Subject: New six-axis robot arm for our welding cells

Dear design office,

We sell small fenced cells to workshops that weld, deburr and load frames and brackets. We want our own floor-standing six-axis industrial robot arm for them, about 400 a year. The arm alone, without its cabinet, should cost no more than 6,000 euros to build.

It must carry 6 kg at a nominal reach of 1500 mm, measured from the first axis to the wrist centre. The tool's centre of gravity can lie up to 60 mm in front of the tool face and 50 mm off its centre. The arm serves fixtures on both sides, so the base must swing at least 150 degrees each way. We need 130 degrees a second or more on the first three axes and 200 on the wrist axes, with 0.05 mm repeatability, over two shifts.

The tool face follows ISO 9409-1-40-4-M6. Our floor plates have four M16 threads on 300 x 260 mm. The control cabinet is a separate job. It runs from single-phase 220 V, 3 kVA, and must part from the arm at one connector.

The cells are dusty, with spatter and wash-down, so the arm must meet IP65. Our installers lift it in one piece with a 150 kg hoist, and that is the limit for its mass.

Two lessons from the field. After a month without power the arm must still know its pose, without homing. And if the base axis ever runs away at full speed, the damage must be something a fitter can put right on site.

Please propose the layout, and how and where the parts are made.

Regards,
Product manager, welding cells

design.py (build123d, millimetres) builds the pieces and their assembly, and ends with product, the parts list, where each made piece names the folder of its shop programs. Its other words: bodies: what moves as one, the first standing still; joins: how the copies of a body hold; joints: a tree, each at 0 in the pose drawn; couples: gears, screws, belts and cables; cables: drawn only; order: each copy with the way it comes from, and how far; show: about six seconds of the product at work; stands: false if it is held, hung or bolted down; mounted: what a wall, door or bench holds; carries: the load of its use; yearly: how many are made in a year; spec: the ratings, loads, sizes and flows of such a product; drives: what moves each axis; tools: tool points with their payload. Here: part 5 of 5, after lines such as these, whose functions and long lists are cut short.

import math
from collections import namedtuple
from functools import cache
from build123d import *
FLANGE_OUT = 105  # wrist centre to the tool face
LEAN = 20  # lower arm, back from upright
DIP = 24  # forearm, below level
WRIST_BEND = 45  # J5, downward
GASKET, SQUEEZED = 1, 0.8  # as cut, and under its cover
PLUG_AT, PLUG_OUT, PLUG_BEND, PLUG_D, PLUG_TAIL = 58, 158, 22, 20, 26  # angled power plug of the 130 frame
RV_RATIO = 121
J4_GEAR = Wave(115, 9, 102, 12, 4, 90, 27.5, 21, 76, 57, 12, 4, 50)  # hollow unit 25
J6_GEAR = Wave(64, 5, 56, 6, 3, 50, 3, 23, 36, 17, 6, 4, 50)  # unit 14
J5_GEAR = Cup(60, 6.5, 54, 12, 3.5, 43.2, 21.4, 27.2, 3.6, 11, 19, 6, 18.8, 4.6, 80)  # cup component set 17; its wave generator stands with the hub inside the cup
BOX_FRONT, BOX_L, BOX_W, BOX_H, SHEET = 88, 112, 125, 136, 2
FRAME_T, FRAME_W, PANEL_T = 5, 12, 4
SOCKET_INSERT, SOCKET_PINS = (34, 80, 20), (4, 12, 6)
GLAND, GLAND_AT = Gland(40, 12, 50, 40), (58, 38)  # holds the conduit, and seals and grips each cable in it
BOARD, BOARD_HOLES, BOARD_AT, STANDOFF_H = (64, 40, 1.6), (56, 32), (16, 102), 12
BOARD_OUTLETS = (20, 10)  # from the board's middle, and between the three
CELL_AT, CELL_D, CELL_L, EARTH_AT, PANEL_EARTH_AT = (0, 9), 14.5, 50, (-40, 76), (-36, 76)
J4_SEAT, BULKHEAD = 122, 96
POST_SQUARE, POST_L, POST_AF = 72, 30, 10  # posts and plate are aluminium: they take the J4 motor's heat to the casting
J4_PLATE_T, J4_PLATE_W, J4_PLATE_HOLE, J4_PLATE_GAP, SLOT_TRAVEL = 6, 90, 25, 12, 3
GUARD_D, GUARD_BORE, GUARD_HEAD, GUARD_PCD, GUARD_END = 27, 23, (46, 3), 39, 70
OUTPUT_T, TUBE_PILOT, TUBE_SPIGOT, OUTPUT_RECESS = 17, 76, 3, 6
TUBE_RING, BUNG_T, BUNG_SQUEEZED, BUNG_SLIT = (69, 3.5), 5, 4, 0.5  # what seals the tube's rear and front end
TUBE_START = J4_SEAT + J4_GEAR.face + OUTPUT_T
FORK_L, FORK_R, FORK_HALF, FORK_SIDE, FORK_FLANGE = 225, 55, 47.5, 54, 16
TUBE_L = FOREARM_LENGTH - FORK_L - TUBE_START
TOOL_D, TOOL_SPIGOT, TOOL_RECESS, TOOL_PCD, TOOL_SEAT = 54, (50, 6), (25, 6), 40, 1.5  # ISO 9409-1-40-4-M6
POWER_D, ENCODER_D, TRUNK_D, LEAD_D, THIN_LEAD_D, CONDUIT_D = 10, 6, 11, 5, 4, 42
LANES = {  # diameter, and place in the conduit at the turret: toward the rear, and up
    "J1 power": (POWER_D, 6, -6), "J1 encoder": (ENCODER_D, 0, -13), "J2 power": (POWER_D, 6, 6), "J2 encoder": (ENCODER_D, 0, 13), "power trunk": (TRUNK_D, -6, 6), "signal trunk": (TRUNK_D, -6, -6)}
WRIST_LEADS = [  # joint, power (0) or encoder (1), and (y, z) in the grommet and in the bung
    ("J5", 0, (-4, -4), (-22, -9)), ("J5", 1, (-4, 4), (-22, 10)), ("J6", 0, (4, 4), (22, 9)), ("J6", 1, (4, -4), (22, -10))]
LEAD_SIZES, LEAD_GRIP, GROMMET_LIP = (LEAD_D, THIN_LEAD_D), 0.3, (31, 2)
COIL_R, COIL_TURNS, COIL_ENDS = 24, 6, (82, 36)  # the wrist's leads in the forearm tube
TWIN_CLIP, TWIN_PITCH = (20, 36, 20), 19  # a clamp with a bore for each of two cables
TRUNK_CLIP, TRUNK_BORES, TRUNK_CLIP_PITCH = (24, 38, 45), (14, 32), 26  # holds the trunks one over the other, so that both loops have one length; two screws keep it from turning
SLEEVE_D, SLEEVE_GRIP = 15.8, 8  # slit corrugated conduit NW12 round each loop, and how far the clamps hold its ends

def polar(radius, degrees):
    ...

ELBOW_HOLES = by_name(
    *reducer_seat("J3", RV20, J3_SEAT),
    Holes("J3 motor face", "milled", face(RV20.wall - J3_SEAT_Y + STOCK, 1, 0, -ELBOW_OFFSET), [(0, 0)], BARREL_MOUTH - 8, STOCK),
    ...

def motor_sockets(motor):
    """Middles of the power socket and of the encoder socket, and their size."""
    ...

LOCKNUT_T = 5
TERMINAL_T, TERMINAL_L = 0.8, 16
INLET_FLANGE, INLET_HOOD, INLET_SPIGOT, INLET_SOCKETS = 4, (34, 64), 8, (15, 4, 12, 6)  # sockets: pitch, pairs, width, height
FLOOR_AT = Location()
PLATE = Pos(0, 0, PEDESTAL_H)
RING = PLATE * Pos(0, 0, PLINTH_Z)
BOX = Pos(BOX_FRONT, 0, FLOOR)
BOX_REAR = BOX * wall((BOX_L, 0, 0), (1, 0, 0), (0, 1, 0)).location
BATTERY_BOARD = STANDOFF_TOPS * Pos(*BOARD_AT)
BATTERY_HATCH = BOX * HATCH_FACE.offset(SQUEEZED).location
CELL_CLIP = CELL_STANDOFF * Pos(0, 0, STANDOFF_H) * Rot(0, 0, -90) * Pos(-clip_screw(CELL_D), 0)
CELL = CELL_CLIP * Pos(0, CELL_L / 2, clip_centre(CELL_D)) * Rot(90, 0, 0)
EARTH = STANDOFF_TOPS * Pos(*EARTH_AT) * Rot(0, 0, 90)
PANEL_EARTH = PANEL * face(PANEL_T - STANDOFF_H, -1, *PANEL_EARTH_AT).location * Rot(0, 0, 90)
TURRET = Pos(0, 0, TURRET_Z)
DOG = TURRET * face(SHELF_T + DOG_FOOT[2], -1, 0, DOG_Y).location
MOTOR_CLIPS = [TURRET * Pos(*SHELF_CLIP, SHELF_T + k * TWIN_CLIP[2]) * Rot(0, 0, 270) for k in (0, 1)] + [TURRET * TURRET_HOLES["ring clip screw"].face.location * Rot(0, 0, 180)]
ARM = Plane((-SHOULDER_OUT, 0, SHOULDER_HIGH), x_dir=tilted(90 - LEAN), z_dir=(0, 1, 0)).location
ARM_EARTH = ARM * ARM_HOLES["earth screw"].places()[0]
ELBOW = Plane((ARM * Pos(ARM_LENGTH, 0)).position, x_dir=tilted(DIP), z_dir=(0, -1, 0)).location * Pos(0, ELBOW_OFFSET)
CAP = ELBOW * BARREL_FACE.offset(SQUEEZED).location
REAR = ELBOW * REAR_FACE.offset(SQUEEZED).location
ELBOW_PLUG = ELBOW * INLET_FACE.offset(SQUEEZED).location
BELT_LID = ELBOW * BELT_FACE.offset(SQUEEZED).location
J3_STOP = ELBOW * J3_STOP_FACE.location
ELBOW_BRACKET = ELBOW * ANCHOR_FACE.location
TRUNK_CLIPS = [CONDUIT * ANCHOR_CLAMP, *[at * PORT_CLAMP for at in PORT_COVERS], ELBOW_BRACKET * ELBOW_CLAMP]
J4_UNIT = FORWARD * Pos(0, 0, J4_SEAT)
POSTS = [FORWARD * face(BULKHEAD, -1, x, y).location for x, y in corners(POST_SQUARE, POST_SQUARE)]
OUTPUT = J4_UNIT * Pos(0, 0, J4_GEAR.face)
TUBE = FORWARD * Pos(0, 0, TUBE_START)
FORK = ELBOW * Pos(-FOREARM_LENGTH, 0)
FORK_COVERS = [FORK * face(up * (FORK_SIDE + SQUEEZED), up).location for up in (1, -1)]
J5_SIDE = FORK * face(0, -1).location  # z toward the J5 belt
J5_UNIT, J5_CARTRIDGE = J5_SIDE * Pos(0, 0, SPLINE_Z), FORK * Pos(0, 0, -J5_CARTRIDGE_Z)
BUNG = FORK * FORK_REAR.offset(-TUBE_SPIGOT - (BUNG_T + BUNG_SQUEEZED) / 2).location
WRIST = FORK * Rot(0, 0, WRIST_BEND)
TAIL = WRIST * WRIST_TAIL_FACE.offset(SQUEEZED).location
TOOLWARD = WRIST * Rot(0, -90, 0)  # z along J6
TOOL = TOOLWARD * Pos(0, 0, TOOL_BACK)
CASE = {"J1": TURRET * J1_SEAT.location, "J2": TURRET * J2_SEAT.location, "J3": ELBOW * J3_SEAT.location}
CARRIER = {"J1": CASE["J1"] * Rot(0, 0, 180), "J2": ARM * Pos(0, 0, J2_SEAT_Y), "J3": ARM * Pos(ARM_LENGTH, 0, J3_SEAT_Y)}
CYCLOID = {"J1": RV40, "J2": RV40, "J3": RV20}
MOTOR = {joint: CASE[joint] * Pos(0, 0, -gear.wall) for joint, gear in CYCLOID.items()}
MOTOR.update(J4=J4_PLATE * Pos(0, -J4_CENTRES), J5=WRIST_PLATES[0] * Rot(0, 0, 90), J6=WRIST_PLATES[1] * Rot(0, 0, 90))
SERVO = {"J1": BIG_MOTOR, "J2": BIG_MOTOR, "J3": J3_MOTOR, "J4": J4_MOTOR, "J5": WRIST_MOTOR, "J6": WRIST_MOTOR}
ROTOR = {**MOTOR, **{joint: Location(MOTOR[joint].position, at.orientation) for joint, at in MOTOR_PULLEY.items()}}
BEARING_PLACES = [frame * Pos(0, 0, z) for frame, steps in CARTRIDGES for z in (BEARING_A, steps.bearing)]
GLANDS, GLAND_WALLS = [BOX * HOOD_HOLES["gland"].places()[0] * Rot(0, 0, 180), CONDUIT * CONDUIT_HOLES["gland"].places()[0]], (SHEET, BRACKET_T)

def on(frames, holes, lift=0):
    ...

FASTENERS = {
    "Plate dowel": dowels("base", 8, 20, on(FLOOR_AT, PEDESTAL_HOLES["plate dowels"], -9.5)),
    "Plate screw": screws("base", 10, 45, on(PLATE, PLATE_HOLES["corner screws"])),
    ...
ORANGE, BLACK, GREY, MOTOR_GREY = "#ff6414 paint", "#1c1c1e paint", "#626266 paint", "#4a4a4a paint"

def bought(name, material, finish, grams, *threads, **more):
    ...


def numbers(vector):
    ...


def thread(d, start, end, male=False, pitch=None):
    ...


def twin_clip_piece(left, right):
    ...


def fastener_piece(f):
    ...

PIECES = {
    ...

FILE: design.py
    "Gland": bought(f"conduit gland M{GLAND.d} x 1.5 for corrugated conduit NW36, with a slit six-hole sealing insert, IP66", "PA6", "black plastic", 80, thread(GLAND.d, (0, 0, 0), (0, 0, -GLAND.thread), True, 1.5)),

    "Gland nut": bought(f"gland locknut M{GLAND.d} x 1.5", "brass", "nickel-plated", 35, thread(GLAND.d, (0, 0, 0), (0, 0, -LOCKNUT_T), False, 1.5)),
    "Lead grommet": bought(f"split multi-cable grommet for a {J4_PLATE_HOLE} mm hole, {J4_PLATE_T} mm panel, leads 2 x {LEAD_D} and 2 x {THIN_LEAD_D} mm", "rubber", "black rubber", 6),
    "Tube O-ring": {"bought": "ORING {}x{}".format(*TUBE_RING)},
    "Motor cable clip": twin_clip_piece(POWER_D, ENCODER_D),
    "Trunk clip": bought(f"stacked cable clamp, split, for two {TRUNK_D} mm cables and their corrugated conduits NW12, steel cover plate, two M5 screws", "PA6", "black plastic", 50),
    "Cell clip": bought(f"cushioned cable clip for {CELL_D} mm, steel and rubber, M5 fixing", "zinc steel", "black rubber", 7),
    "Encoder cell": bought("lithium thionyl chloride primary cell ER14505, 3.6 V 2.4 Ah, with leads and plug", "steel", "#5a3a8c plastic", 19),
    "Earth terminal": bought("ring terminal M5, 2.5 mm2", "copper", "tin", 1),
    "Base connector": bought("heavy-duty connector, size 16B, bulkhead housing with two levers and modular pin insert, 400 V 16 A, IP65", "aluminium", MOTOR_GREY, 320),
    "Connector seal": bought("flange gasket for a size 16B housing, NBR", "rubber", "black rubber", 2),
    "Plug seal": bought("flange gasket for the harness connector, NBR", "rubber", "black rubber", 2),
    "Elbow plug": bought("right-angle harness connector, keyed, plug and bulkhead socket with eight keyed sockets behind, 250 V 10 A, IP65", "aluminium", MOTOR_GREY, 170),
    **{name: fastener_piece(f) for name, f in FASTENERS.items()},
}


def copies(name, *which):
    """Copies of a piece by their numbers; all of a set of fasteners, or the only one."""
    return [f"{name}-{k}" for k in which or range(1, len(FASTENERS[name].places) + 1 if name in FASTENERS else 2)]


def one(name, k=1):
    return f"{name}-{k}"


def each(*names):
    return [copy for name in names for copy in copies(name)]


DRIVE_NAME = {"J1": ("Large", 1), "J2": ("Large", 2), "J3": ("J3", 1), "J4": ("J4", 1), "J5": ("Wrist", 1), "J6": ("Wrist", 2)}


def of(joint, *parts):
    """Parts of a joint's motor, or of its cycloidal reducer."""
    name, k = DRIVE_NAME[joint]
    return [one(f"{name} {part}", k) for part in parts]


def motor_case(joint):
    return of(joint, "motor housing", "motor stator", "motor brake", "motor encoder")


def cycloid_case(joint):
    return of(joint, "reducer case", "pilot O-ring", "lip seal") + motor_case(joint)


def cycloid_carrier(joint):
    return of(joint, "reducer carrier", "face O-ring")


BODIES = {
    "base": each("Pedestal", "Base plate", "J1 ring", "Stop block", "Box tray", "Box hood", "Box frame", "Box gasket", "Box panel", "Base connector", "Connector seal", "Battery board", "Encoder cell", "Cell clip", "Gland", "Gland nut")
    + each("Battery hatch", "Hatch gasket") + copies("Earth terminal", 1, 3) + cycloid_carrier("J1"),
    "turret": each("Turret", "Stop dog", "Zero vane", "J2 buffer", "Conduit bracket") + copies("Gland", 2) + copies("Gland nut", 2) + copies("Stop pad", 1, 2) + copies("Motor cable clip", 1, 2, 3) + copies("Trunk clip", 1)
    + copies("Grease nipple", 1, 2) + cycloid_case("J1") + cycloid_case("J2"),
    "lower arm": each("Lower arm", "Shoulder cover", "Elbow hub cover") + copies("Port cover", 1, 2) + copies("Port gasket", 1, 2)
    + copies("Trunk clip", 2, 3) + copies("Earth terminal", 2) + cycloid_carrier("J2") + cycloid_carrier("J3"),
    "elbow": each("Elbow housing", "J3 cap", "Cap gasket", "Rear cover", "Rear gasket", "Elbow plug", "Plug seal", "J4 motor plate", "Lead grommet", "J4 belt", "J4 reducer housing")
    + each("Belt cover", "Belt gasket", "J3 stop sleeve", "Elbow bracket") + copies("Trunk clip", 4) + copies("Motor post", 1, 2, 3, 4) + copies("Grease nipple", 3) + cycloid_case("J3") + motor_case("J4"),
    "forearm": each("J4 reducer output", "J4 output flange", "Guard tube", "Tube O-ring", "Forearm tube", "Lead bung", "Fork", "J5 belt", "J6 belt", "Wrist bearing outer ring", "Wrist seal", "Bearing shim", "Bearing cap")
    + each("J5 housing", "J5 reducer circular spline", "J5 cap") + copies("Wrist bearing inner ring", 2) + copies("Shaft bearing outer ring", 5, 6) + copies("Circlip", 3)
    + copies("Fork cover", 1, 2) + copies("Fork gasket", 1, 2) + copies("Wrist motor plate", 1, 2) + motor_case("J5") + motor_case("J6"),
    "wrist": each("Wrist body", "Tail gasket", "Tail cap", "Trunnion", "J6 housing", "Wrist bearing inner ring", "J6 reducer housing", "Cross shaft seal")
    + each("J5 reducer flexspline", "J5 friction shim", "J5 clamp ring", "J5 seal") + copies("Wrist bearing outer ring", 2)
    + copies("Shaft bearing outer ring", 1, 2, 3, 4) + copies("Circlip", 1, 2),
    "flange": each("J6 reducer output", "Tool flange"),
    **{f"{joint} rotor": of(joint, "motor rotor", "key", "reducer input gear") for joint in CYCLOID},
    "J4 rotor": of("J4", "motor rotor") + each("J4 motor pulley"),
    "J4 input": each("J4 reducer input shaft", "J4 pulley"),
    "J5 rotor": of("J5", "motor rotor") + each("J5 motor pulley"),
    "J5 input": each("J5 shaft", "J5 reducer wave generator", "J5 pulley") + copies("Shaft bearing inner ring", 5, 6),
    "J6 rotor": of("J6", "motor rotor") + each("Wrist motor pulley"),
    "cross shaft": each("Cross shaft", "Mitre gear", "Wrist pulley") + copies("Shaft bearing inner ring", 1, 2),
    "J6 input": each("J6 shaft", "J6 reducer wave generator") + copies("Mitre gear", 2) + copies("Shaft bearing inner ring", 3, 4),
}
BODIES = {body: held + each(*[name for name, f in FASTENERS.items() if f.body == body]) for body, held in BODIES.items()}


def way(frame, direction=(0, 0, 1)):
    return numbers((frame * Pos(*direction)).position - frame.position)


def hinge(name, carried_by, moves, frame, limits=None, axis=(0, 0, 1)):
    return {"name": name, "type": "hinge", "on": carried_by, "moves": moves, "at": numbers(frame.position), "axis": way(frame, axis), **({"range": limits} if limits else {})}


DOWN, OUT = (0, 0, -1), (0, 0, 1)
J3_POSE = LEAN + DIP  # below square to the lower arm
# The ranges are the controller's. Padded stops are met 2 to 4 degrees further on: both ways on J1 and J3, backward on J2.
# Forward, J2 brings the elbow to the floor first, which the controller's work space keeps it from
JOINTS = [
    hinge("J1", "base", "turret", TURRET, [-165, 165]),
    hinge("J2", "turret", "lower arm", CARRIER["J2"], [-135 - LEAN, 75 - LEAN]),
    hinge("J3", "lower arm", "elbow", CARRIER["J3"], [J3_POSE - 80, J3_POSE + 175]),
    hinge("J4", "elbow", "forearm", OUTPUT, [-360, 360]),
    hinge("J5", "forearm", "wrist", FORK, [-115 - WRIST_BEND, 115 - WRIST_BEND]),
    hinge("J6", "wrist", "flange", TOOL, [-450, 450]),
    hinge("J1 rotor", "turret", "J1 rotor", MOTOR["J1"], axis=DOWN),
    hinge("J2 rotor", "turret", "J2 rotor", MOTOR["J2"]),
    hinge("J3 rotor", "elbow", "J3 rotor", MOTOR["J3"]),
    hinge("J4 input", "elbow", "J4 input", J4_UNIT),
    hinge("J4 rotor", "elbow", "J4 rotor", MOTOR["J4"]),
    hinge("J5 input", "forearm", "J5 input", BEARING_PLACES[4]),
    hinge("J5 rotor", "forearm", "J5 rotor", MOTOR["J5"], axis=DOWN),
    hinge("J6 input", "wrist", "J6 input", BEARING_PLACES[2]),
    hinge("cross shaft", "wrist", "cross shaft", BEARING_PLACES[0]),
    hinge("J6 rotor", "forearm", "J6 rotor", MOTOR["J6"]),
]
COUPLES = [
    *[{"follows": f"{joint} rotor", "drive": joint, "ratio": sense * RV_RATIO, "between": of(joint, "reducer input gear", "reducer carrier"), "unit": True} for joint, sense in (("J1", -1), ("J2", 1), ("J3", -1))],
    {"follows": "J4 input", "drive": "J4", "ratio": -J4_GEAR.ratio, "between": each("J4 reducer input shaft", "J4 reducer output"), "unit": True},
    {"follows": "J4 rotor", "drive": "J4 input", "between": each("J4 motor pulley", "J4 pulley"), "belt": one("J4 belt")},
    {"follows": "J5 input", "drive": "J5", "ratio": -J5_GEAR.ratio, "between": each("J5 reducer wave generator", "J5 reducer flexspline"), "unit": True},
    {"follows": "J5 rotor", "drive": "J5 input", "between": each("J5 motor pulley", "J5 pulley"), "belt": one("J5 belt")},
    {"follows": "J6 input", "drive": "J6", "ratio": -J6_GEAR.ratio, "between": each("J6 reducer wave generator", "J6 reducer output"), "unit": True},
    {"follows": "cross shaft", "drive": "J6 input", "ratio": -1, "between": copies("Mitre gear", 1, 2)},
    # The J6 rotor also turns one degree for each degree of J5, which the controller adds; a couple has one driver only
    {"follows": "J6 rotor", "drive": "cross shaft", "between": each("Wrist motor pulley", "Wrist pulley"), "belt": one("J6 belt")},
]
RATINGS = {"J1": (412, 1029, 148), "J2": (412, 1029, 148), "J3": (167, 412, 150), "J4": (35, 98, 222), "J5": (17, 43, 222), "J6": (7, 23, 360)}  # N m rated, N m peak, degrees a second
DRIVES = [{"joint": joint, "by": of(joint, "motor stator", "motor rotor"), "rated": rated, "peak": peak, "speed": speed, "brake": True, **({"with": "J5"} if joint == "J6" else {})} for joint, (rated, peak, speed) in RATINGS.items()]

JOINS = [
    [one("Box tray"), one("Box hood"), "weld"],
    [one("Box frame"), one("Box hood"), "weld"],
    [one("Box frame"), one("Box tray"), "weld"],
    # Standoffs and nuts are clinched: the sheet flows into their groove
    *[[standoff, one("Box tray"), "press"] for standoff in each("Board standoff", "Box standoff")],
    [one("Panel standoff"), one("Box panel"), "press"],
    [one("Cell standoff"), one("Battery hatch"), "press"],
    *[[nut, one("Box hood"), "press"] for nut in each("Hatch nut")],
    *[[nut, cover, "press"] for nut, cover in zip(each("Hub clip nut"), copies("Port cover", 1, 1, 2, 2))],
    [one("Encoder cell"), one("Cell clip"), "clamp"],
    # Dowels (m6 in H7, between shut ends or with retaining compound) and lip seals (0.3 oversize as sold) are drawn at their holes' size
    *[[dowel, one("Pedestal"), "press"] for dowel in each("Plate dowel")],
    *[[one(f"{joint} dowel"), *of(joint, "reducer carrier"), "press"] for joint in CYCLOID],
    [one("Rear tube dowel"), one("Forearm tube"), "press"],
    [one("Front tube dowel"), one("Forearm tube"), "press"],
    [one("Stop dowel"), one("Base plate"), "press"],
    [one("Dog dowel"), one("Stop dog"), "press"],
    [one("Tool flange dowel"), one("J6 reducer output"), "press"],
    [one("Wrist seal"), one("Fork"), "press"],
    [one("J5 seal"), one("Wrist body"), "press"],
    [one("Cross shaft seal"), one("Trunnion"), "press"],
    *[[*of(joint, "lip seal"), one(housing), "press"] for joint, housing in (("J1", "Turret"), ("J2", "Turret"), ("J3", "Elbow housing"))],
    [one("Lead grommet"), one("J4 motor plate"), "snap"],
    [one("Wrist bearing inner ring"), one("Trunnion"), "press"],
    [one("Wrist bearing outer ring"), one("Fork"), "glue"],  # retaining compound of the grade that lets go under a puller
    [one("Wrist bearing outer ring", 2), one("Wrist body"), "glue"],
    [one("Wrist bearing inner ring", 2), one("J5 housing"), "glue"],
    *[[one("Shaft bearing outer ring", 2 * n + k), one(housing), "glue"] for n, housing in enumerate(("Trunnion", "J6 housing", "J5 cap")) for k in (1, 2)],
    *[[one("Shaft bearing inner ring", 2 * n + k), one(shaft), "press"] for n, shaft in enumerate(("Cross shaft", "J6 shaft", "J5 shaft")) for k in (1, 2)],
]


# ---- Order of assembly


def put(held, frame=None, travel=0, direction=OUT):
    held = [held] if isinstance(held, str) else held
    return {"put": held, **({"from": way(frame, direction), "travel": travel} if frame is not None else {})}


def drive_in(name, travel=150, direction=OUT):
    """A set of fasteners whose axes are parallel."""
    return put(each(name), FASTENERS[name].places[0], travel, direction)


def drive_each(name, travel):
    return [put(copy, at, travel) for copy, at in zip(each(name), FASTENERS[name].places)]


def drive_between(name, out, sideways):
    """Screws that face the tube's other flange: each comes in from the side."""
    axis = Vector(way(TUBE))
    radial = lambda at: (at.position - TUBE.position) - axis * (at.position - TUBE.position).dot(axis)
    return [{"put": [copy], "path": [way(at, (0, 0, out)), numbers(radial(at).normalized() * sideways)]} for copy, at in zip(each(name), FASTENERS[name].places)]


def aside(name, steps, frame, travel, direction=OUT):
    return [{"group": name, "steps": steps}, put(f"@{name}", frame, travel, direction)]


def wound(belt):
    return {"put": each(belt), "in_place": "wound"}  # an endless belt, laid round the driven pulley and slid sideways onto the motor's


def whole_motor(joint):
    return put(motor_case(joint) + of(joint, "motor rotor"))


def fit_cycloid(joint):
    pilot_seal = {"put": of(joint, "pilot O-ring"), "in_place": "opened"}  # stretched over the pilot
    dowel = drive_in(f"{joint} dowel", 30, DOWN)  # pressed with the carrier's back on the anvil, so that the main bearings take none of it
    steps = [put(of(joint, "reducer case", "reducer carrier")), dowel, pilot_seal, put(of(joint, "face O-ring"), CASE[joint], 10)]
    return [put(of(joint, "lip seal"), CASE[joint], 170, DOWN), *aside(f"{joint} reducer", steps, CASE[joint], 40), drive_in(f"{joint} case screw", 80)]


def fit_cycloid_motor(joint):
    steps = [whole_motor(joint), put(of(joint, "key"), ROTOR[joint], 70, (1, 0, 0)), put(of(joint, "reducer input gear"), ROTOR[joint], 60), drive_in(f"{joint} end screw seal", 20), drive_in(f"{joint} end screw", 70)]
    return [*aside(f"{joint} motor", steps, MOTOR[joint], 230, DOWN), drive_in(f"{joint} motor screw", 190)]


def belt_motor(joint, plate, pulley, set_screw):
    return [put(plate), put(motor_case(joint) + of(joint, "motor rotor"), MOTOR[joint], 40, DOWN), drive_in(f"{joint} motor screw", 140), put(pulley, MOTOR[joint], 30), *drive_each(set_screw, 60)]


def rings(bearing, k):
    return copies(f"{bearing} bearing inner ring", k) + copies(f"{bearing} bearing outer ring", k)


def cartridge(housing, shaft, frame, k, *first):
    return [
        put(one(housing)), *first,
        *aside(f"{shaft} with bearings", [put(one(shaft)), put(rings("Shaft", 2 * k - 1), frame, 30, DOWN), put(rings("Shaft", 2 * k), frame, 30)], frame, 70, DOWN),
        {"put": copies("Circlip", k), "in_place": "opened"},  # closed with pliers, and let go in its groove
    ]


def bevel_cartridge(housing, shaft, frame, k, *first):
    return [*cartridge(housing, shaft, frame, k, *first), put(copies("Mitre gear", k), frame, 20, DOWN), *drive_each(f"{shaft} set screw", 40)]


def port_cover(k):
    return aside(f"cover {k} with its nuts", [put(one("Port cover", k)), put(copies("Hub clip nut", 2 * k - 1, 2 * k), ARM, 10, DOWN)], ARM, 30)


TURRET_STEPS = [
    put(one("Turret")),
    *fit_cycloid("J1"),
    put(one("Zero vane"), TURRET, 80, DOWN), drive_in("Vane screw", 80),
    *aside("dog", [put(one("Stop dog")), put(one("Stop pad", 1), DOG, 40, (1, 0, 0)), put(one("Stop pad", 2), DOG, 40, (-1, 0, 0)), drive_in("Dog dowel", 20, DOWN)], TURRET, 80), drive_in("Dog screw", 80),
    put(one("J1 ring"), RING, 60, DOWN),
    put(one("Base plate"), RING, 60, DOWN),
    drive_in("J1 carrier screw", 80), drive_in("J1 drain plug", 50),
]
BOX_STEPS = [
    put(one("Box tray")),
    drive_in("Board standoff", 20, DOWN), drive_in("Box standoff", 20, DOWN),
    *aside("hood", [put(one("Box hood")), drive_in("Hatch nut", 20)], BOX, 150),
    put(one("Box frame"), BOX_REAR, 20),
]
HATCH_STEPS = [
    put(one("Battery hatch")), drive_in("Cell standoff", 20, DOWN),
    put(one("Cell clip"), CELL_CLIP, 30), drive_in("Cell clip screw", 30), put(one("Encoder cell"), CELL, 50),
]
BOX_FITTINGS = [
    put(one("Gland"), GLANDS[0], 60), {"put": each("Gland nut"), "path": [[0, -16, 0], [110, 0, 0]]},
    put(one("Battery board"), BOX_REAR, 130), drive_in("Board screw", 130),
    put(one("Earth terminal"), BOX_REAR, 130), drive_in("Earth screw", 130),
    put(one("Box gasket"), BOX_REAR, 20),
    *aside("panel", [put(one("Box panel")), drive_in("Panel standoff", 20, DOWN), put(one("Earth terminal", 3), PANEL_EARTH, 20), drive_in("Panel earth screw", 20)], BOX_REAR, 30),
    drive_in("Panel screw seal", 20), drive_in("Panel screw", 30),
    put(one("Connector seal"), BOX_REAR, 20), put(one("Base connector"), BOX_REAR, 40), drive_in("Connector screw seal", 70), drive_in("Connector screw", 70),
    put(one("Hatch gasket"), BATTERY_HATCH, 30), *aside("hatch", HATCH_STEPS, BATTERY_HATCH, 60), drive_in("Hatch screw seal", 30), drive_in("Hatch screw", 40),
]
ELBOW_STEPS = [
    put(one("Elbow housing")),
    *fit_cycloid("J3"),
    *fit_cycloid_motor("J3"),
    put(copies("Motor post", 1, 2, 3, 4), POSTS[0], 200),
    *aside("J4 reducer", [put(each("J4 reducer housing", "J4 reducer output", "J4 reducer input shaft")), put(one("J4 pulley"), J4_UNIT, 20, DOWN), drive_in("J4 pulley screw", 30)], J4_UNIT, 80),
    drive_in("J4 case screw", 50),
    put(one("J4 output flange"), OUTPUT, 20), drive_in("J4 output screw", 40),
    put(one("Guard tube"), OUTPUT, 100), drive_in("Guard screw", 30),
    put(one("Tube O-ring"), OUTPUT, 20),
    put(one("Plug seal"), ELBOW_PLUG, 70), put(one("Elbow plug"), ELBOW_PLUG, 70), drive_in("Plug screw seal", 70), drive_in("Plug screw", 70),
    put(one("J4 belt"), ELBOW, 180, (1, 0, 0)),  # hung on the large pulley through the rear mouth
    {"group": "J4 motor", "steps": belt_motor("J4", one("J4 motor plate"), one("J4 motor pulley"), "J4 set screw")},
    {"put": ["@J4 motor"], "path": [way(ELBOW, move) for move in ((16, 4, 0), (0, 7.7, 0), (175, 0, 0))]},  # its pulley slides into the belt, watched through the window
    drive_in("J4 plate washer", 160), drive_in("J4 plate screw", 180),
    {"put": each("Lead grommet"), "in_place": "opened"},  # closed round the leads, and snapped into the plate
    put(one("Belt gasket"), BELT_LID, 70), put(one("Belt cover"), BELT_LID, 70), drive_in("Belt cover screw", 70),
    put(one("J3 stop sleeve"), J3_STOP, 70), drive_in("J3 stop screw", 90),
    put(one("Grease nipple", 3), on(ELBOW, ELBOW_HOLES["J3 grease inlet"])[0], 20),
]
J5_INPUT_STEPS = [
    *cartridge("J5 cap", "J5 shaft", J5_CARTRIDGE, 3),
    put(one("J5 reducer wave generator"), J5_CARTRIDGE, 20), drive_in("J5 end washer", 20), drive_in("J5 end screw", 20), *drive_each("J5 generator set screw", 40),
]
FORK_STEPS = [
    put(one("Fork")),
    put(one("Wrist seal"), FORK, 30),
    *aside("wrist body", [put(one("Wrist body")), put(rings("Wrist", 2), J5_SIDE, 30), put(one("J5 seal"), J5_SIDE, 20)], FORK, 130, (-1, 0, 0)),
    put(one("J5 housing"), J5_SIDE, 50), drive_in("J5 case screw", 40),
    put(one("J5 friction shim"), J5_SIDE, 50), put(each("J5 reducer circular spline", "J5 reducer flexspline"), J5_SIDE, 50), put(one("J5 clamp ring"), J5_SIDE, 50), drive_in("J5 output screw", 100),
    *aside("trunnion", bevel_cartridge("Trunnion", "Cross shaft", WRIST, 1, put(rings("Wrist", 1), WRIST, 30)), WRIST, 60), drive_in("Trunnion screw", 50),
    put(one("Cross shaft seal"), WRIST, 30), put(one("Bearing shim"), FORK, 40), put(one("Bearing cap"), FORK, 40), drive_in("Bearing cap screw", 40),
    *aside("J5 input", J5_INPUT_STEPS, J5_SIDE, 40), drive_in("J5 cap screw", 40),
    *aside("J6 cartridge", bevel_cartridge("J6 housing", "J6 shaft", TOOLWARD, 2), TOOLWARD, 70), drive_in("J6 housing screw", 40),
    put(one("J6 reducer wave generator"), TOOLWARD, 20), drive_in("J6 end washer", 20), drive_in("J6 end screw", 20),
    put(each("J6 reducer housing", "J6 reducer output"), TOOLWARD, 30), drive_in("J6 case screw", 40), drive_in("Tool flange dowel", 20),
    put(one("Tool flange"), TOOL, 20), drive_in("Tool flange screw", 40),
    put(one("Tail gasket"), TAIL, 8), put(one("Tail cap"), TAIL, 8), drive_in("Tail cap screw", 14), drive_in("Wrist grease plug", 30),
    put(one("J5 pulley"), J5_SIDE, 30), *drive_each("J5 input set screw", 30),
    put(one("Wrist pulley"), FORK, 30), *drive_each("J6 pulley set screw", 30),
    *aside("J5 motor", belt_motor("J5", one("Wrist motor plate", 1), one("J5 motor pulley"), "J5 motor set screw"), MOTOR["J5"], 130),
    wound("J5 belt"), drive_in("J5 plate washer", 30), drive_in("J5 plate screw", 40),
    *aside("J6 motor", belt_motor("J6", one("Wrist motor plate", 2), one("Wrist motor pulley"), "J6 motor set screw"), MOTOR["J6"], 130),
    wound("J6 belt"), drive_in("J6 plate washer", 30), drive_in("J6 plate screw", 40),
    put(one("Lead bung"), BUNG, 20),
    *aside("tube", [put(one("Forearm tube")), drive_in("Rear tube dowel", 20, DOWN), drive_in("Front tube dowel", 20, DOWN)], FORK, 20, (1, 0, 0)), *drive_between("Front tube screw", 25, 30),
]
ORDER = [
    put(one("Pedestal")),
    drive_in("Plate dowel", 20),
    *aside("box", BOX_STEPS, BOX, 150, (1, 0, 0)), drive_in("Box washer", 200), drive_in("Box screw", 270), *BOX_FITTINGS,
    *aside("turret", TURRET_STEPS, PLATE, 40), drive_in("Plate screw", 340),
    *fit_cycloid("J2"),
    drive_in("Stop dowel", 30), {"put": each("Stop block"), "path": [[0, 0, 10], [0, -80, 0]]}, drive_in("Stop screw", 30),
    put(one("J2 buffer"), TURRET, 30), put(one("Motor cable clip", 3), MOTOR_CLIPS[2], 30), drive_in("Ring clip screw", 40),
    *fit_cycloid_motor("J1"),
    *fit_cycloid_motor("J2"),
    put(one("Grease nipple", 1), TURRET, 20, (1, 0, 0)), put(one("Grease nipple", 2), TURRET, 20, (-1, 0, 0)), drive_in("J1 vent plug", 20),
    put(one("Lower arm"), ARM, 60), drive_in("J2 carrier washer", 40), drive_in("J2 carrier screw", 70),
    *aside("elbow", ELBOW_STEPS, ARM, 60, DOWN), drive_in("J3 carrier washer", 40), drive_in("J3 carrier screw", 60),
    *aside("forearm", FORK_STEPS, TUBE, 30), *drive_between("Rear tube screw", 25, 30),
    drive_in("Arm grease plug", 40),
    put(each("Shoulder cover", "Elbow hub cover"), ARM, 30), drive_in("Hub cover screw", 30),
    put(copies("Port gasket", 1, 2), ARM, 20), *port_cover(1), *port_cover(2), drive_in("Port screw", 40),
    put(one("Earth terminal", 2), ARM, 30), drive_in("Arm earth screw", 30),
    *aside("conduit end", [put(one("Conduit bracket")), put(one("Gland", 2), GLANDS[1], 20), put(one("Gland nut", 2), GLANDS[1], 40, DOWN)], TURRET, 80, (0, 1, 0)), drive_in("Conduit screw", 80),
    put(one("Motor cable clip", 1), TURRET, 30), put(one("Motor cable clip", 2), TURRET, 30), drive_in("Shelf clip screw", 60),
    put(one("Elbow bracket"), ELBOW_BRACKET, 30), drive_in("Elbow bracket screw", 100),
    put(copies("Trunk clip", 1, 2, 3, 4), ARM, 30), drive_in("Turret clip screw", 60), drive_in("Hub clip screw", 60), drive_in("Elbow clip screw", 60),
    put(one("Cap gasket"), CAP, 30), put(one("J3 cap"), CAP, 30), drive_in("Cap washer", 60), drive_in("Cap screw", 60),
    put(one("Rear gasket"), REAR, 20), put(one("Rear cover"), REAR, 20), drive_in("Rear cover washer", 50), drive_in("Rear cover screw", 50),
    put(one("Fork gasket", 1), FORK_COVERS[0], 30), put(one("Fork cover", 1), FORK_COVERS[0], 30), drive_in("Near cover washer", 40), drive_in("Near cover screw", 40),
    put(one("Fork gasket", 2), FORK_COVERS[1], 30), put(one("Fork cover", 2), FORK_COVERS[1], 30), drive_in("Far cover washer", 40), drive_in("Far cover screw", 40),
]

# ---- Harness
# Supply: the cabinet takes 220 V single-phase, 3 kVA, and reaches the arm through the base connector.
# Rails:  motors 200 V three-phase, one drive an axis | brakes 24 V, 2.9 A in all | encoders 5 V, 0.6 A | encoder memory 3.6 V from the cell, through the battery board,
#         whose three outlets take the memory pairs of the two encoder cables and the signal trunk
# J1, J2: 1.5 kW drive, 6 A rated, limited to 14 A for the reducer; brake output 0.8 A; a power cable 4 x 1.5 + 2 x 0.5 mm2 and an encoder cable of three pairs, each
# J3:     750 W drive, 4 A rated, limited to 7.6 A for the reducer; brake output 0.45 A; 1 mm2 in the power trunk and its lead
# J4:     200 W drive, 1.6 A rated, limited to 4 A for the reducer; brake output 0.3 A; 0.5 mm2 in the power trunk and its lead
# J5, J6: 100 W drives, 1 A rated, limited to 2.2 and 1.9 A for the reducers; brake outputs 0.25 A; 0.3 mm2 in the power trunk, leads through the J4 bore
# Encoders of J3 to J6: serial inputs of their drives, through the signal trunk and a lead each
# Stop:   the cabinet's two-channel circuit takes the drives' torque off and opens the brake rail, so that the brakes close
# Earth:  from the connector's frame to its housing, to a screw on the panel and one in the box, and through the box's serrated washers to the pedestal; to each motor,
#         and so to turret, elbow and fork, in its power cable, and on to the covers over the motors through serrated washers; to the lower arm by a core of the power trunk
# Box, conduit and the six cables are wired and tested on the bench; from the conduit's end on they lie in split clamps and end in plugs.
# The conduit is corrugated polyamide, NW36: it carries the cables round J1, and takes the rubbing on the base.
# Round J2 and J3 each trunk runs in a slit conduit NW12, which guards it and keeps it from kinking at the clamps; between the loops it lies still.
# The elbow's leads have a keyed plug at each end, which passes the J4 belt, the guard tube and the bung's slits.
# The wrist's leads are ready-coiled: J4 winds their six turns to five or seven (radius 29 to 20), so that they bend and hardly twist.
X, Y, Z = Vector(1, 0, 0), Vector(0, 1, 0), Vector(0, 0, 1)
INSERT_BACK = BOX_L + FRAME_T + 2 * SQUEEZED + PANEL_T - SOCKET_INSERT[2]


def via(body, frame, *stations):
    """Stations (point, heading) of a cable, in a link's frame."""
    return [[body, numbers((frame * Pos(*point)).position), way(frame, tuple(Vector(heading).normalized()))] for point, heading in stations]


def cable(d, *legs, finish="black rubber"):
    return {"d": d, "finish": finish, "through": [station for leg in legs for station in leg]}


def in_conduit(across=0, up=0):
    """From gland to gland, in a loop that is long enough to wrap the pedestal either way."""
    loop = via("base", FLOOR_AT, ((195 + across, 465, 60 - up), (0.15, 1, 0)), ((215 + across, 665 + up, 255), (-0.15, 0, 1)), ((120 + across, 480, 455 + up), (-0.4, -1, 0)))
    return via("base", GLANDS[0], ((across, up, GLAND.high), Z)) + loop + via("turret", GLANDS[1], ((across, -up, GLAND.high), -Z))


def box_root(name, inward=0):
    _, across, up = LANES[name]
    return via("base", GLANDS[0], ((across, up, -GLAND.thread - inward), Z))


# Each cable makes a loop in the box, 220 to 280 long, so that the panel comes 130 back with its connector wired: its pin (y, z), and two stations
SERVICE_LOOPS = {
    "J1 power": [(1, 90), ((45, -53, 66), (-0.4, -0.3, -1)), ((41, -34, 25), (0.4, 1, -0.6))],
    "J1 encoder": [(13, 59), ((42, -14, 109), (-0.5, -1, -0.2)), ((47, -33, 47), (0.3, 0.6, -1))],
    "J2 power": [(9, 81), ((52, -46, 60), (-0.2, -0.5, -1)), ((54, -34, 17), (0.2, 1, -0.6))],
    "J2 encoder": [(13, 69), ((50, -39, 111), (0, -1, -0.3)), ((34, -28, 30), (0.4, 1, -0.6))],
    "power trunk": [(10, 96), ((40, -32, 116), (-0.6, -1, -0.4)), ((17, -41, 38), (0.2, 0.8, -1))],
    "signal trunk": [(-10, 96), ((44, -45, 90), (-1, -0.5, -0.9)), ((22, -27, 42), (0.1, 1, -0.6))],
}


def round_j1(name):
    """From the base connector's insert, round its loop in the box, through the conduit, and out over the turret's shelf."""
    (_, across, up), (pin, *loop) = LANES[name], SERVICE_LOOPS[name]
    in_box = via("base", BOX, ((INSERT_BACK, *pin), -X), *loop)
    return in_box + box_root(name) + in_conduit(across, up) + via("turret", GLANDS[1], ((across, -up, -GLAND.thread), -Z))


def clamped(body, clip, side, sense=1):
    """Through the left (1) or right (-1) bore of a twin clamp."""
    return via(body, clip, *[((end * sense * TWIN_CLIP[0] / 2, side * TWIN_PITCH / 2, TWIN_CLIP[2] / 2), X * sense) for end in (-1, 1)])


def on_turret(*stations):
    return via("turret", FLOOR_AT, *stations)


def socket(joint, which, side):
    """The end of a lead: a motor's power (0) or encoder (1) socket, entered from one side."""
    middles, size = motor_sockets(SERVO[joint])
    return Vector(middles[which]) + Y * (side * size[1] / 2), Y * -side


def big_plug(joint):
    return via("turret", MOTOR[joint], ((PLUG_OUT, 0, PLUG_BEND + PLUG_TAIL - PLUG_AT), -Z))


# The loops lie flat beside the lower arm, and roll as the joints turn. Their stations are (x, y, heading) on the arm.
# J2's is 560 long and J3's 760: over each joint's whole range they can lie at 7.5 diameters' radius or more
J2_LOOP, J3_LOOP = [(-68, 56, 275), (-8, -66, 319), (122, -99, 17)], [(522, 106, 20), (665, 91, 332), (772, -34, 288), (755, -176, 233)]
BETWEEN_PORTS = [(213, 79, 25), (265, 67, 309), (375, -67, 309), (427, -79, 25)]
ELBOW_TAILS = {  # where each trunk enters the plug's hood, and its stations on the elbow
    "power trunk": [-8, ((-159, -69, -122), Z), ((-156, -27, -82), (0.1, 1, 0)), ((-114, 9, -77), X)],
    "signal trunk": [8, ((-169, -74, -130), (-0.1, 0, 1)), ((-168, -25, -84), (0.2, 1, 0.2)), ((-122, 22, -77), (1, 0.3, -0.1))],
}


def beside_arm(body, clip, bore, stations):
    """In the plane of one bore of a trunk clamp."""
    z = (ARM.inverse() * clip).position.Z + TRUNK_BORES[bore]
    return via(body, ARM, *[((x, y, z), polar(1, heading)) for x, y, heading in stations])


def in_clamp(body, clip, bore, *along):
    """Places along one bore of a trunk clamp, from its face toward the loop; passed toward the loop (-1) or away from it (1)."""
    return via(body, clip, *[((x - TRUNK_CLIP[0] / 2, 0, TRUNK_BORES[bore]), X * math.copysign(1, along[-1] - along[0])) for x in along])


def flexing(joint, bore, held):
    """A loop, from so far inside one clamp to so far inside the next."""
    (first, second), (a, b), loop = {"J2": (("turret", "lower arm"), TRUNK_CLIPS[:2], J2_LOOP), "J3": (("lower arm", "elbow"), TRUNK_CLIPS[2:], J3_LOOP)}[joint]
    return in_clamp(first, a, bore, held, 0) + beside_arm(first, a, bore, loop[:2]) + beside_arm(second, b, bore, loop[2:]) + in_clamp(second, b, bore, 0, held)


def up_the_arm(name, bore):
    """A trunk's way round J1 and J2, as far as the lower arm's first port."""
    return [round_j1(name), flexing("J2", bore, TRUNK_CLIP[0])]


def trunk(name, bore):
    """On up the arm's far face, round J3 to the clamp on the elbow, and from there at rest into the elbow's plug."""
    entry, *tail = ELBOW_TAILS[name]
    return cable(
        TRUNK_D, *up_the_arm(name, bore), beside_arm("lower arm", TRUNK_CLIPS[1], bore, BETWEEN_PORTS[:2]), beside_arm("lower arm", TRUNK_CLIPS[2], bore, BETWEEN_PORTS[2:]),
        flexing("J3", bore, TRUNK_CLIP[0]), via("elbow", ELBOW, *tail), via("elbow", ELBOW_PLUG, ((entry, -INLET_HOOD[1] / 2, 14), Y)),
    )


def lead(d, column, row, *legs):
    """From one of the sockets behind the elbow's plug."""
    pitch, pairs, _, high = INLET_SOCKETS
    return cable(d, via("elbow", ELBOW_PLUG, ((row * pitch / 2, (column - (pairs - 1) / 2) * pitch, -INLET_SPIGOT - high), -Z)), *legs, finish="dark grey plastic")


def coil(hole):
    """A lead's turns in the forearm tube, in quarters, ending a quarter turn short of its hole in the bung."""
    start, last, quarters = FORK_L + TUBE_L - COIL_ENDS[0], FORK_L + COIL_ENDS[1], 4 * COIL_TURNS - 2
    advance = (start - last) / quarters
    for k in range(quarters + 1):
        y, z = polar(COIL_R, math.degrees(math.atan2(hole[1], hole[0])) + 90 * (k + 1))
        yield (start - k * advance, y, z), (-advance / (math.pi / 2), -z, y)


def wrist_lead(joint, which, lane, hole):
    """Through the grommet and the guard tube, coiled along the forearm, and on through the bung."""
    grommet, bung = BULKHEAD - POST_L - J4_PLATE_T - GROMMET_LIP[1], FORK_L - TUBE_SPIGOT
    return lead(
        LEAD_SIZES[which], lane[1] > 0, math.copysign(1, lane[0]),
        via("elbow", ELBOW, ((-grommet, *lane), -X), ((-GUARD_END, *lane), -X)),
        via("forearm", ELBOW, ((-TUBE_START, *lane), -X)),
        via("forearm", FORK, *coil(hole), ((bung + 2, *hole), -X), ((bung - BUNG_T - 2, *hole), -X)),
        via("forearm", MOTOR[joint], socket(joint, which, -1)),
    )


def memory_pair(name, outlet, *stations):
    """Comes out of an encoder cable's sheath in the box, and plugs into the battery board."""
    start = via("base", BATTERY_BOARD, ((-BOARD_OUTLETS[0], outlet * BOARD_OUTLETS[1], BOARD[2] + 7), Z))
    return cable(2.5, start, via("base", BOX, *stations), box_root(name, 4), finish="red plastic")


BOARD_TOP = STANDOFF_H + BOARD[2] + 7
CABLES = [
    cable(CONDUIT_D, in_conduit(), finish="black plastic"),
    # The motors' cables cross the lower arm's path low over the shelf; J2's go on past the J1 motor and over the neck's saddle
    cable(POWER_D, round_j1("J1 power"), clamped("turret", MOTOR_CLIPS[0], 1), on_turret(((103, 75, 391), (1, -1, -0.4)), ((142, 33, 391), (0.6, -1, 0.2))), big_plug("J1")),
    cable(ENCODER_D, round_j1("J1 encoder"), clamped("turret", MOTOR_CLIPS[0], -1), on_turret(((72, 77, 411), (0.7, -0.8, 1)), ((83, 56, 470), Z), ((68, 43, 545), (-1, -0.2, 0.8))), via("turret", MOTOR["J1"], socket("J1", 1, -1))),
    cable(POWER_D, round_j1("J2 power"), clamped("turret", MOTOR_CLIPS[1], 1), on_turret(((42, 80, 423), (-1, 0, 0.3)), ((-48, 76, 430), (-1, -0.1, 0)), ((-79, 44, 441), (0, -1, 0.4))),
          clamped("turret", MOTOR_CLIPS[2], 1, -1), on_turret(((-98, 24, 602), (-0.5, 0.4, 1)), ((-143, 39, 649), (-1, -0.2, 0.3))), big_plug("J2")),
    cable(ENCODER_D, round_j1("J2 encoder"), clamped("turret", MOTOR_CLIPS[1], -1), on_turret(((30, 92, 413), -X), ((-53, 80, 416), (-1, -0.4, 0.1)), ((-88, 31, 433), (-0.2, -1, 0.3))),
          clamped("turret", MOTOR_CLIPS[2], -1, -1), on_turret(((-100, -40, 545), -Y), ((-125, -132, 544), -X)), via("turret", MOTOR["J2"], socket("J2", 1, 1))),
    trunk("power trunk", 0),
    trunk("signal trunk", 1),
    *[cable(SLEEVE_D, flexing(joint, bore, SLEEVE_GRIP), finish="black plastic") for joint in ("J2", "J3") for bore in (0, 1)],
    lead(LEAD_D, 3, -1, via("elbow", ELBOW, ((42, 1, -20), (1, -0.4, 0.1)), ((61, -40, -27), -Y), ((54, -91, -1), (-0.2, -0.6, 1)), ((44, -109, 58), Z)), via("elbow", MOTOR["J3"], socket("J3", 0, -1))),
    lead(THIN_LEAD_D, 2, -1, via("elbow", ELBOW, ((40, 8, -16), (1, -0.2, 0)), ((68, -36, -18), -Y), ((58, -98, 4), (-0.2, -0.7, 1)), ((53, -118, 58), Z), ((45, -113, 92), (-0.6, -0.1, 1))), via("elbow", MOTOR["J3"], socket("J3", 1, -1))),
    lead(LEAD_D, 2, 1, via("elbow", ELBOW, ((20, 27, 10), (0.3, 0, 1)), ((32, 0, 34.5), -Y)), via("elbow", MOTOR["J4"], socket("J4", 0, 1))),
    lead(THIN_LEAD_D, 3, 1, via("elbow", ELBOW, ((38, 27, 2), (0.4, 0, 1)), ((50, 0, 24), -Y)), via("elbow", MOTOR["J4"], socket("J4", 1, 1))),
    *[wrist_lead(*wrist) for wrist in WRIST_LEADS],
    # The cell's lead is 140 long, so that the hatch comes well clear with the cell still plugged in
    cable(2.5, via("base", CELL, ((0, 0, CELL_L), Z)), via("base", BOX, ((101, 26, 93), (-0.1, -1, 0.2)), ((62, 19, 128), (-1, 0, 0.2)), ((BOARD_TOP, BOARD_AT[0] + 18, BOARD_AT[1] + 10), -X)), finish="red plastic"),
    memory_pair("signal trunk", -1, ((34, 17, 73), (0.2, 0.5, -1))),
    memory_pair("J2 encoder", 0, ((33, 11, 74), (0.1, 0.3, -1)), ((37, 23, 30), (0.4, 0.3, -1))),
    memory_pair("J1 encoder", 1, ((38, 18, 87), (0.8, 1, -0.9))),
    cable(3.5, via("base", EARTH, ((TERMINAL_L, 0, 2.2), X)), via("base", BOX, ((40, -52, 126), X), ((85, -51, 70), (-0.1, 0, -1)), ((70, -5, 12), Y), ((INSERT_BACK, 12, 32), X)), finish="green plastic"),
    cable(3.5, via("base", PANEL_EARTH, ((TERMINAL_L, 0, 2.2), X)), via("base", BOX, ((92, -42, 40), (-1, 0, -0.4)), ((81, -29, 33), Y), ((INSERT_BACK, -12, 32), X)), finish="green plastic"),
    # The lower arm's earth core lies inside the power trunk as far as the first port
    cable(3, *up_the_arm("power trunk", 0), via("lower arm", ARM_EARTH, ((-22, 84, 15), X), ((TERMINAL_L + 16, 16, 7), -Y), ((TERMINAL_L, 0, 2.2), -X)), finish="green plastic"),
]

product = {
    "name": "Six-axis industrial robot arm, 6 kg, 1500 mm",
    "yearly": 400,
    "pieces": PIECES,
    "bodies": BODIES,
    "joins": JOINS,
    "joints": JOINTS,
    "couples": COUPLES,
    "drives": DRIVES,
    "tools": [{"on": one("Tool flange"), "at": numbers((TOOLWARD * Pos(0, 0, FLANGE_OUT)).position), "payload_kg": 6}],
    "carries": [{"on": [one("Tool flange")], "newtons": 60}],
    "cables": CABLES,
    "order": ORDER,
    "show": [
        {"move": {"J1": -80, "J2": -50, "J3": 25, "J4": 40, "J5": 15, "J6": -90}, "seconds": 1.3},
        {"move": {"J1": -45, "J2": -62, "J3": 38, "J4": -40, "J5": 20, "J6": 90}, "seconds": 1.3, "steady": True},
        {"move": {"J1": 20, "J2": -15, "J3": 45, "J4": 0, "J5": -70, "J6": 0}, "seconds": 0.9},
        {"move": {"J1": 88, "J2": -55, "J3": 22, "J4": 60, "J5": 25, "J6": 180}, "seconds": 1.2},
        {"move": {"J1": 0, "J2": 0, "J3": 0, "J4": 0, "J5": 0, "J6": 0}, "seconds": 1.3},
    ],
    "stands": False,  # anchored by four M16, and fenced in: its joints turn in the open
    "mounted": [one("Pedestal")],
    "spec": {"grams": 125000, "volts": 220, "watts": 3000, "ip": 65, "mates": [[one("Tool flange"), f"PCD {TOOL_PCD}"]]},  # volts and watts are the cabinet's supply; the arm itself takes the drives' outputs
}
